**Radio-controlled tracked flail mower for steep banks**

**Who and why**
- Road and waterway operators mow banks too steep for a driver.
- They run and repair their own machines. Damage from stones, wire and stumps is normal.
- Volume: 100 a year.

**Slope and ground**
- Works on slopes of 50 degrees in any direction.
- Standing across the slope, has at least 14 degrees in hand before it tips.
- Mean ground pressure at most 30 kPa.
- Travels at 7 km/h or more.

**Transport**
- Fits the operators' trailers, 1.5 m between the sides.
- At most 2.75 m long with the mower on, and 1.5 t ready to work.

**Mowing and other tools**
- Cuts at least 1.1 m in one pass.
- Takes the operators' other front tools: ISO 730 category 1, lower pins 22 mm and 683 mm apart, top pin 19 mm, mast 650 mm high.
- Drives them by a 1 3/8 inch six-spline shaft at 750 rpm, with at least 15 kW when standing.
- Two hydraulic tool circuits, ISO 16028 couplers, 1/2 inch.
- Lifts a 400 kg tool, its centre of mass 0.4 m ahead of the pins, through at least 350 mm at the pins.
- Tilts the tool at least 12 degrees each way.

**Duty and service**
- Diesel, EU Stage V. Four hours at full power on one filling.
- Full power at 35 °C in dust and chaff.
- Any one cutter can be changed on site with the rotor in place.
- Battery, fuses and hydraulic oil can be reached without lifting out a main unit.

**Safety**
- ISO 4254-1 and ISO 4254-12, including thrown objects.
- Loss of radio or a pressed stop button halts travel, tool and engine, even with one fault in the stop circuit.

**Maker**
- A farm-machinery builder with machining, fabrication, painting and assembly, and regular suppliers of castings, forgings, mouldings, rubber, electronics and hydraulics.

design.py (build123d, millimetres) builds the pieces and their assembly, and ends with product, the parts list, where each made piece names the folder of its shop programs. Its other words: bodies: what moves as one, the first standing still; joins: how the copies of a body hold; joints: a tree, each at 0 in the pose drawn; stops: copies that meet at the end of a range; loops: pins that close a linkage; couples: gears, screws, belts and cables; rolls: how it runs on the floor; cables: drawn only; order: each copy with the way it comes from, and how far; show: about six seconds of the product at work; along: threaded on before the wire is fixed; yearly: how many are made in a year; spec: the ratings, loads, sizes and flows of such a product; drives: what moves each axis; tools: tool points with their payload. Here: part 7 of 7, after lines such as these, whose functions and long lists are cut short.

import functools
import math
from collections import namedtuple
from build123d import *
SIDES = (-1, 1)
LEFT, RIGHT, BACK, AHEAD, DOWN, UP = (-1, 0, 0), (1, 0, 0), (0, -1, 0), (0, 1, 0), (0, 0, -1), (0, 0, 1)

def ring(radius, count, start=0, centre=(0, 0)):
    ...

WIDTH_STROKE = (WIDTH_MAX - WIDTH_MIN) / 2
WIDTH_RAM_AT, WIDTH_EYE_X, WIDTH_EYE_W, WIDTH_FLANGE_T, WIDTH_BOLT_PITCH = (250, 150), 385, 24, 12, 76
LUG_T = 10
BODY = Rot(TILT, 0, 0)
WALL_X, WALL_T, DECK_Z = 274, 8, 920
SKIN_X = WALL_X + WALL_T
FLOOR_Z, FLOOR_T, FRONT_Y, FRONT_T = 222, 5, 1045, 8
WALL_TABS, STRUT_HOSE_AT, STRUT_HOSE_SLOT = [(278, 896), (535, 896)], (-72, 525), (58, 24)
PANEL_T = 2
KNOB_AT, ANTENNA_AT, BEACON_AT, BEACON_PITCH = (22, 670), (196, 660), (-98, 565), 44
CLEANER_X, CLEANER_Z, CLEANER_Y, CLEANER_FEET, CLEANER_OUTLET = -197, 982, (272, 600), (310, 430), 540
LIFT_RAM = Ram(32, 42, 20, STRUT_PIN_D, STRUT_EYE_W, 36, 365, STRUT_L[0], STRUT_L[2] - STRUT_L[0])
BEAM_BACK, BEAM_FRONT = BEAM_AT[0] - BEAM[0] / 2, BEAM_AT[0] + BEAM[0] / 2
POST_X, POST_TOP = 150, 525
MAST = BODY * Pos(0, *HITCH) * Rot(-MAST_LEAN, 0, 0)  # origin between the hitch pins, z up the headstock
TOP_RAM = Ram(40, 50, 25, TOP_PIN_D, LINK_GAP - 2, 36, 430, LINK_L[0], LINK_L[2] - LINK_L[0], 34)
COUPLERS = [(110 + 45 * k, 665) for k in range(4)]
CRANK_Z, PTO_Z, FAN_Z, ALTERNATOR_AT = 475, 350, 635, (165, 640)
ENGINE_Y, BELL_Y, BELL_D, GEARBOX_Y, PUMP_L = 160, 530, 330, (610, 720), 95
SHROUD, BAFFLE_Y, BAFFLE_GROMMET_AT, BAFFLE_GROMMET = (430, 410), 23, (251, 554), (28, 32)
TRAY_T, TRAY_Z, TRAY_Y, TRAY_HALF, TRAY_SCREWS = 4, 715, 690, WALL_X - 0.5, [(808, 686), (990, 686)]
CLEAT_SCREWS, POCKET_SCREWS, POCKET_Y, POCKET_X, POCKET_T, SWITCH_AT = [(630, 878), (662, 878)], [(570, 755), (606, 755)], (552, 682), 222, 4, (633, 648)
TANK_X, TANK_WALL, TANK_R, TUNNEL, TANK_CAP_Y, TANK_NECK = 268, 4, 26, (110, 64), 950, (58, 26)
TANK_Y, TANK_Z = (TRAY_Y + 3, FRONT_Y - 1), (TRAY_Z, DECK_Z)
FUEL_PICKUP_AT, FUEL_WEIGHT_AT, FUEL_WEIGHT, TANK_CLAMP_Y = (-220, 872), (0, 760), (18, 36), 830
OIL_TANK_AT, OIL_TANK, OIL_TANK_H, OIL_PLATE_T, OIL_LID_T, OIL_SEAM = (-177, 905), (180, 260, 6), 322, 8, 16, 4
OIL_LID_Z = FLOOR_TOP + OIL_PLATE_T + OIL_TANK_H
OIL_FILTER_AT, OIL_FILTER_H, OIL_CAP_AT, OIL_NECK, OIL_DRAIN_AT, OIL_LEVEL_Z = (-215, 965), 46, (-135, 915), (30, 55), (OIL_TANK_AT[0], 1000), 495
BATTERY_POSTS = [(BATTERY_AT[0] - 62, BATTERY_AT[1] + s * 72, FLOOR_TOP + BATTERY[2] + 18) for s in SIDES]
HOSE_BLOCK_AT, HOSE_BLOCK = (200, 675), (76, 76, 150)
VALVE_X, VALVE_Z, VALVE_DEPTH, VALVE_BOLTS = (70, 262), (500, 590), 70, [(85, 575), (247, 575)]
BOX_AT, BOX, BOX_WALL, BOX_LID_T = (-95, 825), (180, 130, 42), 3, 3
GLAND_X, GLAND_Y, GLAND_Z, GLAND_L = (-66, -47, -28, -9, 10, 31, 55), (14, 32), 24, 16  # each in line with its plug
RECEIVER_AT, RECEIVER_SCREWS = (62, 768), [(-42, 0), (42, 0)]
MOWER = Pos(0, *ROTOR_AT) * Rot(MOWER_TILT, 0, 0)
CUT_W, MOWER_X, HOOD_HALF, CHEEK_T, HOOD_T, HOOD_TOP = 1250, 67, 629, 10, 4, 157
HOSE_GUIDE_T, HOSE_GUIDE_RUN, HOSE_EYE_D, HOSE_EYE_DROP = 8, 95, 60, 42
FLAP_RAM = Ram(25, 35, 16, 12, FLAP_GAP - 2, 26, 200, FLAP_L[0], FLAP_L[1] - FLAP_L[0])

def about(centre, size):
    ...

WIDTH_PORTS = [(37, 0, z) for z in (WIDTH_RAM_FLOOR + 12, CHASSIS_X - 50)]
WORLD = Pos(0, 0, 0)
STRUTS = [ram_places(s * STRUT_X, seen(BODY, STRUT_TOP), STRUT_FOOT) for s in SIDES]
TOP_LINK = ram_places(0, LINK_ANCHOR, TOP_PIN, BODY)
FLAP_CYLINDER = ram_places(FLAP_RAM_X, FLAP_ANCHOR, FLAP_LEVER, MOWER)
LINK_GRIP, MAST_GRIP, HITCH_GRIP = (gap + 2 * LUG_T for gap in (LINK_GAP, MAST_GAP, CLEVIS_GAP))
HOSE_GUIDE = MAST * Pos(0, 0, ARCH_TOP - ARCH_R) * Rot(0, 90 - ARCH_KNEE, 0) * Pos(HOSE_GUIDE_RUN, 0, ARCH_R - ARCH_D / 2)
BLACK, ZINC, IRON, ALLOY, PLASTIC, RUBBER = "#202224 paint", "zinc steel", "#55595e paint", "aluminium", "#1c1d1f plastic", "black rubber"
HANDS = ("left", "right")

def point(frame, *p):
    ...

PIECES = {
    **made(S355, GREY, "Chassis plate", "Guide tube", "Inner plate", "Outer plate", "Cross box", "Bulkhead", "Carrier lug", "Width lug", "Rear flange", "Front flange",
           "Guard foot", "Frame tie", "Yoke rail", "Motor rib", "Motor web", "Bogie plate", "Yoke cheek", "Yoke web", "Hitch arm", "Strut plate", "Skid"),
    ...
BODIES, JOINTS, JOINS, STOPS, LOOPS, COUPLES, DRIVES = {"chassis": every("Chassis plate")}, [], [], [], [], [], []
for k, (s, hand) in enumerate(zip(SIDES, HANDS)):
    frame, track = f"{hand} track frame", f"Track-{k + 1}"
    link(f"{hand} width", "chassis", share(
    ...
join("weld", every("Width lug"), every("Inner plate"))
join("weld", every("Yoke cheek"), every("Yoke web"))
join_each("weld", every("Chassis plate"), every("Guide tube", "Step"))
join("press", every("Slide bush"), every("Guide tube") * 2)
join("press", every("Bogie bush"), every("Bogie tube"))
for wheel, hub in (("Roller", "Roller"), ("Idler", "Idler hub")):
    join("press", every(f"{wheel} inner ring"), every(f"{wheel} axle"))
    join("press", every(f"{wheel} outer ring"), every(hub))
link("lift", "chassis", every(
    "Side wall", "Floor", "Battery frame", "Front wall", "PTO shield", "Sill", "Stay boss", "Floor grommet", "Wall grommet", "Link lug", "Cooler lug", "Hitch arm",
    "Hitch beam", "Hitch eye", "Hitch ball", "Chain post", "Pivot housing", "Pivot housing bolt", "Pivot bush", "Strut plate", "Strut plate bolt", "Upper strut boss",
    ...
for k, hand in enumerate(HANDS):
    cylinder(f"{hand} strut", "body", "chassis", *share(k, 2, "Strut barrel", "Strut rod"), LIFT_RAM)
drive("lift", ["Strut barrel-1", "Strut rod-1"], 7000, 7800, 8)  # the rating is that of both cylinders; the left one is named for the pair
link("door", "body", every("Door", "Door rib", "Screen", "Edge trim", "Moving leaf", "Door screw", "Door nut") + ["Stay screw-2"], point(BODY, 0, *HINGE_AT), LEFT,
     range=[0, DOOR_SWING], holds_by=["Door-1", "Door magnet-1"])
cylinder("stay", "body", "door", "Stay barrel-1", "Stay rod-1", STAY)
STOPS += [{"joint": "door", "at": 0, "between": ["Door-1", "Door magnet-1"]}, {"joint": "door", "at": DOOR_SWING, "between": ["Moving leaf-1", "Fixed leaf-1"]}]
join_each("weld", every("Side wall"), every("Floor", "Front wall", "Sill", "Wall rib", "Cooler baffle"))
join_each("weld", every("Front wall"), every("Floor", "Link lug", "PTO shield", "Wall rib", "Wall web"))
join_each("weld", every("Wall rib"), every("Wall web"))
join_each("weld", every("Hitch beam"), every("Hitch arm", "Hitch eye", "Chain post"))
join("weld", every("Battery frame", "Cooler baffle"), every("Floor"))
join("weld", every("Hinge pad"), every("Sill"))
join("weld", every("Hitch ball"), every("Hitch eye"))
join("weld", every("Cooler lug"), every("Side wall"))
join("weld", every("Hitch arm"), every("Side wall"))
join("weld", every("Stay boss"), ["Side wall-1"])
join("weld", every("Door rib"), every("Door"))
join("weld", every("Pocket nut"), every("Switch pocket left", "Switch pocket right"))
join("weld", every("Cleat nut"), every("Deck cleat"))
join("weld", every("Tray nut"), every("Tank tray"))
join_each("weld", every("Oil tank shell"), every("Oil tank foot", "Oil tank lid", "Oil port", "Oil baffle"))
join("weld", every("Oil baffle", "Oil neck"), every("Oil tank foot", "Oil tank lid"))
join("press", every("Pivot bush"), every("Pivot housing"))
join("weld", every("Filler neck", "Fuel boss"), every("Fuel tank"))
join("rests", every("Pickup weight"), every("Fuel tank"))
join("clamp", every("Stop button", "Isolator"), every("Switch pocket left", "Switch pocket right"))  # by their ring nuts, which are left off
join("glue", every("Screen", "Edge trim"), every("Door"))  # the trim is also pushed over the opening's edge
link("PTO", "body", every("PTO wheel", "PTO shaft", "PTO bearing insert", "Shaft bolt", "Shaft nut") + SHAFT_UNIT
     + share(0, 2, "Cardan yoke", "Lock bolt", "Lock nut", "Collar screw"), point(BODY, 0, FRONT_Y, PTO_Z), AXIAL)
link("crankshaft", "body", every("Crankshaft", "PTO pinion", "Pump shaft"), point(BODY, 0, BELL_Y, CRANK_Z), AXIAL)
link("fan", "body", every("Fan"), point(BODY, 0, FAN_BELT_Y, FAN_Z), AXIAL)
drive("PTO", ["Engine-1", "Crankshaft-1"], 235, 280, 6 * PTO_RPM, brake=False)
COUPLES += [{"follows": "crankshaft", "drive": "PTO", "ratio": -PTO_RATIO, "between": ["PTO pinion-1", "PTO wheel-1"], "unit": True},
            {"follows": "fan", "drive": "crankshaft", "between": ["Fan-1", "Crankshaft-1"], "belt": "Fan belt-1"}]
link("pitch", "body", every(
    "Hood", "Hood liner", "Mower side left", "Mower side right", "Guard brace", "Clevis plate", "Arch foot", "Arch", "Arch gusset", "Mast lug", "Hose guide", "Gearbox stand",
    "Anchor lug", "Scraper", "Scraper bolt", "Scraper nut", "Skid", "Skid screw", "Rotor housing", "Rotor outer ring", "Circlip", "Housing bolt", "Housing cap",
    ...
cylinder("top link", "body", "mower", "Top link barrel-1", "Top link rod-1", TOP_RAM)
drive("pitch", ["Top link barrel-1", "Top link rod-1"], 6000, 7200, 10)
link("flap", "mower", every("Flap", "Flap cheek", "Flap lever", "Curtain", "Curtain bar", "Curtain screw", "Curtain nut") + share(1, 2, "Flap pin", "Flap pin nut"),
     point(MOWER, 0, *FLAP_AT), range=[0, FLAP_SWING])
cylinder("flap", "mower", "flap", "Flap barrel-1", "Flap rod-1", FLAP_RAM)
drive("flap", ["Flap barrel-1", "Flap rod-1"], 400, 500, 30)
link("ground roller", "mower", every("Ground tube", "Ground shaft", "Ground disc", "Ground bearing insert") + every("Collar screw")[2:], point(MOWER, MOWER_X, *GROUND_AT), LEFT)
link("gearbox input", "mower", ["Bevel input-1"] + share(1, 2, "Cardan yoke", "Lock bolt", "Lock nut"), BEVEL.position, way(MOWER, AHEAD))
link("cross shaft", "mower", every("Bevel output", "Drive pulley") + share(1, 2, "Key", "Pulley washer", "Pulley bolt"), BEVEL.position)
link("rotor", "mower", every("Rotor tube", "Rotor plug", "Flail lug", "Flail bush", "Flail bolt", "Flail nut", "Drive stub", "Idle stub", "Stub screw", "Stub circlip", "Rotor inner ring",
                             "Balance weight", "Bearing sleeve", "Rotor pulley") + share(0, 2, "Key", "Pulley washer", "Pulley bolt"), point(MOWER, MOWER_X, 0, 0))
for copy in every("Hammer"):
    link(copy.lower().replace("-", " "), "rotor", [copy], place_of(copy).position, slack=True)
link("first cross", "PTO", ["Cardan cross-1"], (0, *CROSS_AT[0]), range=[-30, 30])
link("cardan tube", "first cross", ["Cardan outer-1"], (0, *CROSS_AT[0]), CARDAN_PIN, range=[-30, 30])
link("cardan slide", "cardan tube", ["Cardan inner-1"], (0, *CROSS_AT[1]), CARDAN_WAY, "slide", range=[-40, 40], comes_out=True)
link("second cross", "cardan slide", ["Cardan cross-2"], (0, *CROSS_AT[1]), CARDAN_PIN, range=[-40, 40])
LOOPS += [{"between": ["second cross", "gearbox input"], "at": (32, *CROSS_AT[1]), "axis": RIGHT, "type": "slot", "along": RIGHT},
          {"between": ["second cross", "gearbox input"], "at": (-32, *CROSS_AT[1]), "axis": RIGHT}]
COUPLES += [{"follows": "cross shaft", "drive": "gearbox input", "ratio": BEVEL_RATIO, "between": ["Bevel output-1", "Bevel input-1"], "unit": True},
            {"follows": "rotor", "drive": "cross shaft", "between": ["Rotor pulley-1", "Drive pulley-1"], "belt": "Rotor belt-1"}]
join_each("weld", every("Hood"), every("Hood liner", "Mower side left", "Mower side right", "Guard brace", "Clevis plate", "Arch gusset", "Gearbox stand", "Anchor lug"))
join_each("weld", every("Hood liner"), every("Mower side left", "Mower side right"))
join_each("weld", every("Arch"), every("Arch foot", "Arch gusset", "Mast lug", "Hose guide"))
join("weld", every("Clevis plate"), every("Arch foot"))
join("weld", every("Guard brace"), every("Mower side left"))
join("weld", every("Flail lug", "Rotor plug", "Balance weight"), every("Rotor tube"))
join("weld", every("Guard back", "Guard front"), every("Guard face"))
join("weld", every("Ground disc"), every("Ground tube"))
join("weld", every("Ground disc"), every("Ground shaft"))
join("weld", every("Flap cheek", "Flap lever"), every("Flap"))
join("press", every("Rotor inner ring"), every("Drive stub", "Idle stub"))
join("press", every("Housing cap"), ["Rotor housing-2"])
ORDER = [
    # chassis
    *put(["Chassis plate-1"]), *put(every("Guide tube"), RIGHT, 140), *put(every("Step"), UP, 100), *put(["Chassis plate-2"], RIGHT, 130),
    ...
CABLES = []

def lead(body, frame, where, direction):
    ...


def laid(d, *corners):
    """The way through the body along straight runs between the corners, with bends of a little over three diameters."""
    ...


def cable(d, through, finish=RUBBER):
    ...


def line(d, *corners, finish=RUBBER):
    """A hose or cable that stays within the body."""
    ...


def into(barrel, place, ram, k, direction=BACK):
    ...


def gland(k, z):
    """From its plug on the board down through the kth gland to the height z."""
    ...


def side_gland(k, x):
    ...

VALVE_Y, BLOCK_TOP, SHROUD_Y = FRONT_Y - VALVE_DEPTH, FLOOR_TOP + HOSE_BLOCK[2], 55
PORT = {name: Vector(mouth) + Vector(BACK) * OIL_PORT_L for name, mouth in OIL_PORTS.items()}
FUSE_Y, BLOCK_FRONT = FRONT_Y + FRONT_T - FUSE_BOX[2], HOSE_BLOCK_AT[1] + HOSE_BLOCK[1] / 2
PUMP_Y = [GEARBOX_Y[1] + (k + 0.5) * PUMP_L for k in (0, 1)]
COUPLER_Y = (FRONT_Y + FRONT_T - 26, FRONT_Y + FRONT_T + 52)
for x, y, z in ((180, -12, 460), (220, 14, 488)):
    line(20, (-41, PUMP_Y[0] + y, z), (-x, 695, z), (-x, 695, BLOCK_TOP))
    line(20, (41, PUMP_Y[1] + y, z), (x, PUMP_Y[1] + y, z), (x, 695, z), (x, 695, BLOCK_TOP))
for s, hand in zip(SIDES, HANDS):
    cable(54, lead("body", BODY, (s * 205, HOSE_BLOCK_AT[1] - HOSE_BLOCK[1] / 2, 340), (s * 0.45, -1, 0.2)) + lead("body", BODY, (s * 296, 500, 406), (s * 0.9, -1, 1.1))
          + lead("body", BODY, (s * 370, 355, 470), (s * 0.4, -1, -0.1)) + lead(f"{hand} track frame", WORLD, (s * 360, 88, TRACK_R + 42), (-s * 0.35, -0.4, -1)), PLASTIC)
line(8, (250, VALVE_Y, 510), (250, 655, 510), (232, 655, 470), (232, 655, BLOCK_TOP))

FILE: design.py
for z in (256, 267):
    line(8, *((s * HOSE_BLOCK_AT[0], y, z) for s, y in ((1, BLOCK_FRONT), (1, BLOCK_FRONT + 27), (-1, BLOCK_FRONT + 27), (-1, BLOCK_FRONT))))
line(18, (PORT["return"].X, BLOCK_FRONT, PORT["return"].Z), PORT["return"])

# Oil: tank, gear pump, valve block, filter, and on to the charge pump, which also feeds the clutch; the pumps' drain through the cooler and the left hose block to the tank.
# The suction hose has a bore of 19 mm, for 1.1 m/s; the oil stays 37 s in the tank.
FILTER_X, FILTER_Z = OIL_FILTER_AT[0] + 40, OIL_LID_Z + OIL_LID_T + 24
line(28, PORT["suction"], (-130, 470, PORT["suction"].Z), (-150, 400, 545), (-150, 270, 545))
line(14, (-175, 270, 582), (-200, 400, 600), (-200, 690, 612), (-120, 790, 636), (80, 850, 636), (80, 900, 520), (80, VALVE_Y, 520))
line(18, (VALVE_X[0], 990, 565), (-20, 990, 565), (-100, OIL_FILTER_AT[1] + 13, FILTER_Z), (FILTER_X, OIL_FILTER_AT[1] + 13, FILTER_Z))
line(18, (FILTER_X, OIL_FILTER_AT[1] - 13, FILTER_Z), (-50, OIL_FILTER_AT[1] - 13, FILTER_Z), (10, 885, FILTER_Z + 3), (10, 885, 537))
line(8, (-20, PUMP_Y[0], 537), (-20, PUMP_Y[0], 575), (0, 720, 575), (0, 688, 575))
line(16, (20, PUMP_Y[0], 537), (20, PUMP_Y[0], 605), (-232, 722, 556), (-232, 260, 556), (-190, 150, 805), (-190, SHROUD_Y, 805))
line(16, (-190, SHROUD_Y, 465), (-190, 125, 465), (-180, 135, 300), (-180, HOSE_BLOCK_AT[1] - HOSE_BLOCK[1] / 2, 300))

# The two lift cylinders lie in parallel; their hoses leave the walls above the chassis plates at any lift, and end in elbow fittings.
# Each width cylinder has its own pair of hoses.
for k, (y, z) in enumerate(ring(15, 2, 225, STRUT_HOSE_AT)):
    for s, hand, (barrel, _) in zip(SIDES, HANDS, STRUTS):
        x, lane, elbow = BAFFLE_GROMMET_AT[0] + 6 * s, about(BAFFLE_GROMMET_AT[1], 16)[k], ((0, -0.5, -1), (-0.2 * s, -1, -1))[k]
        cable(8, laid(8, (x, VALVE_Y, lane), (x, -5, lane), (x, y, z), (s * (SKIN_X + 4), y, z)) + into(f"{hand} strut barrel", barrel, LIFT_RAM, 1 - k, elbow))
for k, (s, port) in enumerate((s, port) for s in SIDES for port in WIDTH_PORTS[::s]):
    x, y, z, low, rise = 130 + 14 * (k // 2), 668 + 14 * (k % 2), 536 - 14 * (k % 2), 282 - 11 * k, s * min(port[2], 180)
    cable(8, lead("chassis", WORLD, (s * port[2], WIDTH_RAM_AT[0] + port[0], WIDTH_RAM_AT[1]), AHEAD)
          + laid(8, (rise, 405, FLOOR_Z - 8), (rise, 410, low), (x, 560, low), (x, y, low), (x, y, z), (x, VALVE_Y, z)))
# The end switches in the two width cylinders are wired in series. Their lead rises beside the hoses, and joins the valve block's plug.
y, z = WIDTH_RAM_AT
cable(5, lead("chassis", WORLD, (-265, y - 25, z), BACK) + lead("chassis", WORLD, (-235, y - 55, z), RIGHT)
      + lead("chassis", WORLD, (235, y - 55, z), RIGHT) + lead("chassis", WORLD, (265, y - 25, z), AHEAD))
cable(5, lead("chassis", WORLD, (265, y + 25, z), AHEAD)
      + laid(5, (190, 405, FLOOR_Z - 8), (190, 410, 290), (152, 560, 290), (152, 675, 290), (152, 675, 508), (152, VALVE_Y, 508)))

# Tool circuits: the two inner couplers feed the top link, and the outer two the flap, through the eye on the arch.
for x, z in COUPLERS:
    line(10, (x, 985, VALVE_Z[1]), (x, 985, z), (x, COUPLER_Y[0], z))
# The top link's hoses end in 45 degree fittings, and bend on five diameters or so at the end of its stroke.
for k, (x, z) in enumerate(COUPLERS[:2]):
    cable(12, lead("body", BODY, (x, COUPLER_Y[1], z), AHEAD) + lead("body", BODY, (145 + 30 * k, 1238 + 18 * k, 795 + 10 * k), (-0.2, 0.3, 1))
          + into("top link barrel", TOP_LINK[0], TOP_RAM, k, (1, -1, 0)))
FLAP_HOSES = [[((130, 1820, 942), AHEAD), ((220, 1965, 760), (0.45, -0.1, -1))],
              [((380, 1660, 880), (1, -0.3, 0)), ((485, 1540, 780), (0, -0.3, -1)), ((440, 1600, 650), (-0.2, 1, -0.5)), ((425, 1800, 605), AHEAD)]]
for k, ((x, z), loop) in enumerate(zip(COUPLERS[2:], FLAP_HOSES)):
    cable(14, lead("body", BODY, (x, COUPLER_Y[1], z), AHEAD) + lead("mower", HOSE_GUIDE, (about(0, 24)[k], 0, -HOSE_EYE_DROP), AHEAD)
          + [station for where in loop for station in lead("mower", WORLD, *where)] + into("flap barrel", FLAP_CYLINDER[0], FLAP_RAM, 1 - k))

# A link chain hangs from the post's eye to the headstock, with slack for the whole pitch
cable(8, lead("body", BODY, (POST_X, BEAM_FRONT + LUG_T, POST_TOP - 16), (-0.4, 1, -0.8)) + lead("body", BODY, (POST_X - 25, BEAM_FRONT + 60, POST_TOP - 36), (-0.6, 1, 0))
      + lead("mower", MAST, (MAST_GRIP / 2, -34, 520), (-0.3, 0, 1)), ZINC)

# Engine: air, coolant, fuel and its return.
line(50, (CLEANER_X, CLEANER_OUTLET, DECK_Z - 30), (CLEANER_X, CLEANER_OUTLET, 775))
line(26, (18, 175, 735), (190, 175, 805), (190, SHROUD_Y, 805))
line(26, (190, SHROUD_Y, 465), (190, 250, 465), (95, 250, 465))
for k, x in enumerate(about(FUEL_PICKUP_AT[0], 16)[::-1]):
    y, z, lane = 430 - 60 * k, FUEL_PICKUP_AT[1], -236 - 12 * k
    line(9, (x, TANK_Y[0] - 38, z), (x, 630, z), (lane, 575, z - 20), (lane, y, z - 20), (lane, y, 640), (-152, y, 640))
# The limp dip hose is 600 mm long, and reaches every corner of the tank.
DIP_Z = TRAY_Z + TANK_WALL + FUEL_WEIGHT[0] / 2
line(8, (FUEL_PICKUP_AT[0], TANK_Y[0] + 28, FUEL_PICKUP_AT[1]), (FUEL_PICKUP_AT[0], 790, FUEL_PICKUP_AT[1]), (-130, 850, DIP_Z), (100, 850, DIP_Z),
     (100, FUEL_WEIGHT_AT[1], DIP_Z), (FUEL_WEIGHT_AT[0] + FUEL_WEIGHT[1] / 2, FUEL_WEIGHT_AT[1], DIP_Z))

# Supply: 12 V from the 45 Ah battery and the 40 A alternator, with the engine block as earth.
#   25 mm2: battery, isolator, starter (250 A while it cranks), and the earth strap; 6 mm2: alternator, and the fuse box (60 A).
#   Fuse box: relays for the starter's solenoid and the glow plugs (30 A), and a 25 A fuse ahead of two 40 A stop relays in series.
#   Board: 5 V 0.2 A from its own regulator, and the coil rail behind the stop relays, on 4 mm2: 19 A at the most, at 14.4 V.
# Each stop relay's coil runs through its own contact of the stop button and of the receiver. Either relay drops every load, so that the
# pumps centre, the brakes and the lock valves shut, the clutch opens and the fuel is cut. The controller reads both channels and the
# rail behind each relay, tries each relay before a start, and doesn't start if one has welded.
# Each load has a high-side switch and a resetting fuse, so that a wire chafed to the frame switches nothing on. By gland:
#   1 stop button; 2 engine: governor (pulsed, to set the speed), fan reversal, temperature and oil pressure senders; 3 and 4 right and left pump, two coils each, 1.2 A;
#   5 PTO clutch, 1.2 A; 6 valve block, twelve coils of 1.2 A, the lift's pressure switch and the width cylinders' end switches; 7 supply, and the four relays; 8 receiver: 12 V, CAN, two stop contacts; 9 beacon, 0.5 A.
LIVE = "#b8231c plastic"
line(10, BATTERY_POSTS[0], (*BATTERY_POSTS[0][:2], 580), (190, SWITCH_AT[0], 580), (190, SWITCH_AT[0], SWITCH_AT[1] - 11), finish=LIVE)
line(10, BATTERY_POSTS[1], (*BATTERY_POSTS[1][:2], 485), (36, 945, 485), (62, 945, 395), (62, GEARBOX_Y[1], 395))
line(10, (POCKET_X - 44, *SWITCH_AT), (140, *SWITCH_AT), (140, 570, 645), (140, BELL_Y - 20, 632), finish=LIVE)
line(6, (140, 420, 630), (165, 275, 640), finish=LIVE)
line(6, (195, SWITCH_AT[0] + 11, SWITCH_AT[1]), (205, 940, SWITCH_AT[1]), (205, 964, 390), (205, FUSE_Y, 390), finish=LIVE)
line(8, (132, FUSE_Y, 385), (132, 964, 385), (160, 960, 470), (165, 950, 678), (165, 480, 678), (150, 480, 650))
line(5, *gland(0, 712), (-198, SWITCH_AT[0], 690), (-198, SWITCH_AT[0], SWITCH_AT[1] + 11))
line(8, *gland(1, 690), (-128, 590, 660), (-128, 505, 648))
line(7, *gland(2, 665), (-58, PUMP_Y[1], 665), (-58, PUMP_Y[1], 533))
line(7, *gland(3, 625), (-58, PUMP_Y[0], 625), (-58, PUMP_Y[0], 533))
line(6, *gland(4, 648), (0, 670, 648), (0, 670, CRANK_Z + 125))
line(11, *gland(5, 676), (115, 780, 676), (115, 880, 676), (115, 925, 555), (115, VALVE_Y, 555))
line(10, *gland(6, 696), (225, 740, 696), (225, 950, 696), (222, 962, 360), (215, FUSE_Y, 360))
line(6, (*gland(6, 696)[0][:2], BOX_AT[1] - 16), gland(6, 696)[0])  # its branch to the relays' plug
line(6, *side_gland(0, RECEIVER_AT[0] - 24), (RECEIVER_AT[0] - 24, TRAY_Y - TRAY_T - GLAND_Z, RECEIVER_AT[1] + 32))
line(5, *side_gland(1, 30), (30, 600, 860), (*BEACON_AT, 870), (*BEACON_AT, DECK_Z))
line(3, (RECEIVER_AT[0] + 34, ANTENNA_AT[1], RECEIVER_AT[1] + 20), (*ANTENNA_AT, RECEIVER_AT[1] + 20), (*ANTENNA_AT, DECK_Z - PANEL_T - 12))

product = {
    "name": "Radio-controlled tracked flail mower",
    "yearly": 100,
    "pieces": PIECES,
    "bodies": BODIES,
    "joins": JOINS,
    "joints": JOINTS,
    "stops": STOPS,
    "loops": LOOPS,
    "couples": COUPLES,
    "drives": DRIVES,
    "tools": [{"on": "Hood-1", "at": point(MOWER, MOWER_X, 0, 0), "payload_kg": 190}],  # on top of the mower's own 225 kg
    "rolls": {"along": AHEAD, "wheels": [["left sprocket", "Sprocket-1"], ["right sprocket", "Sprocket-2"]]},
    "cables": CABLES,
    "order": ORDER,
    "show": [
        {"move": {"left width": WIDTH_STROKE, "right width": WIDTH_STROKE, "lift": 10}, "seconds": 1.5},
        {"move": {"lift": 9, "pitch": -10, "flap": 40, "PTO": 360}, "seconds": 1},
        {"move": {"lift": -3, "pitch": -4, "flap": 0, "PTO": 1080}, "seconds": 1.5},
        {"move": {"roll": 900, "lift": -2, "pitch": -5, "PTO": 2520}, "seconds": 2.5, "steady": True},
    ],
    "spec": {"grams": 1300000, "volts": 12},  # the mass is an estimate, with the mower and all fluids
}
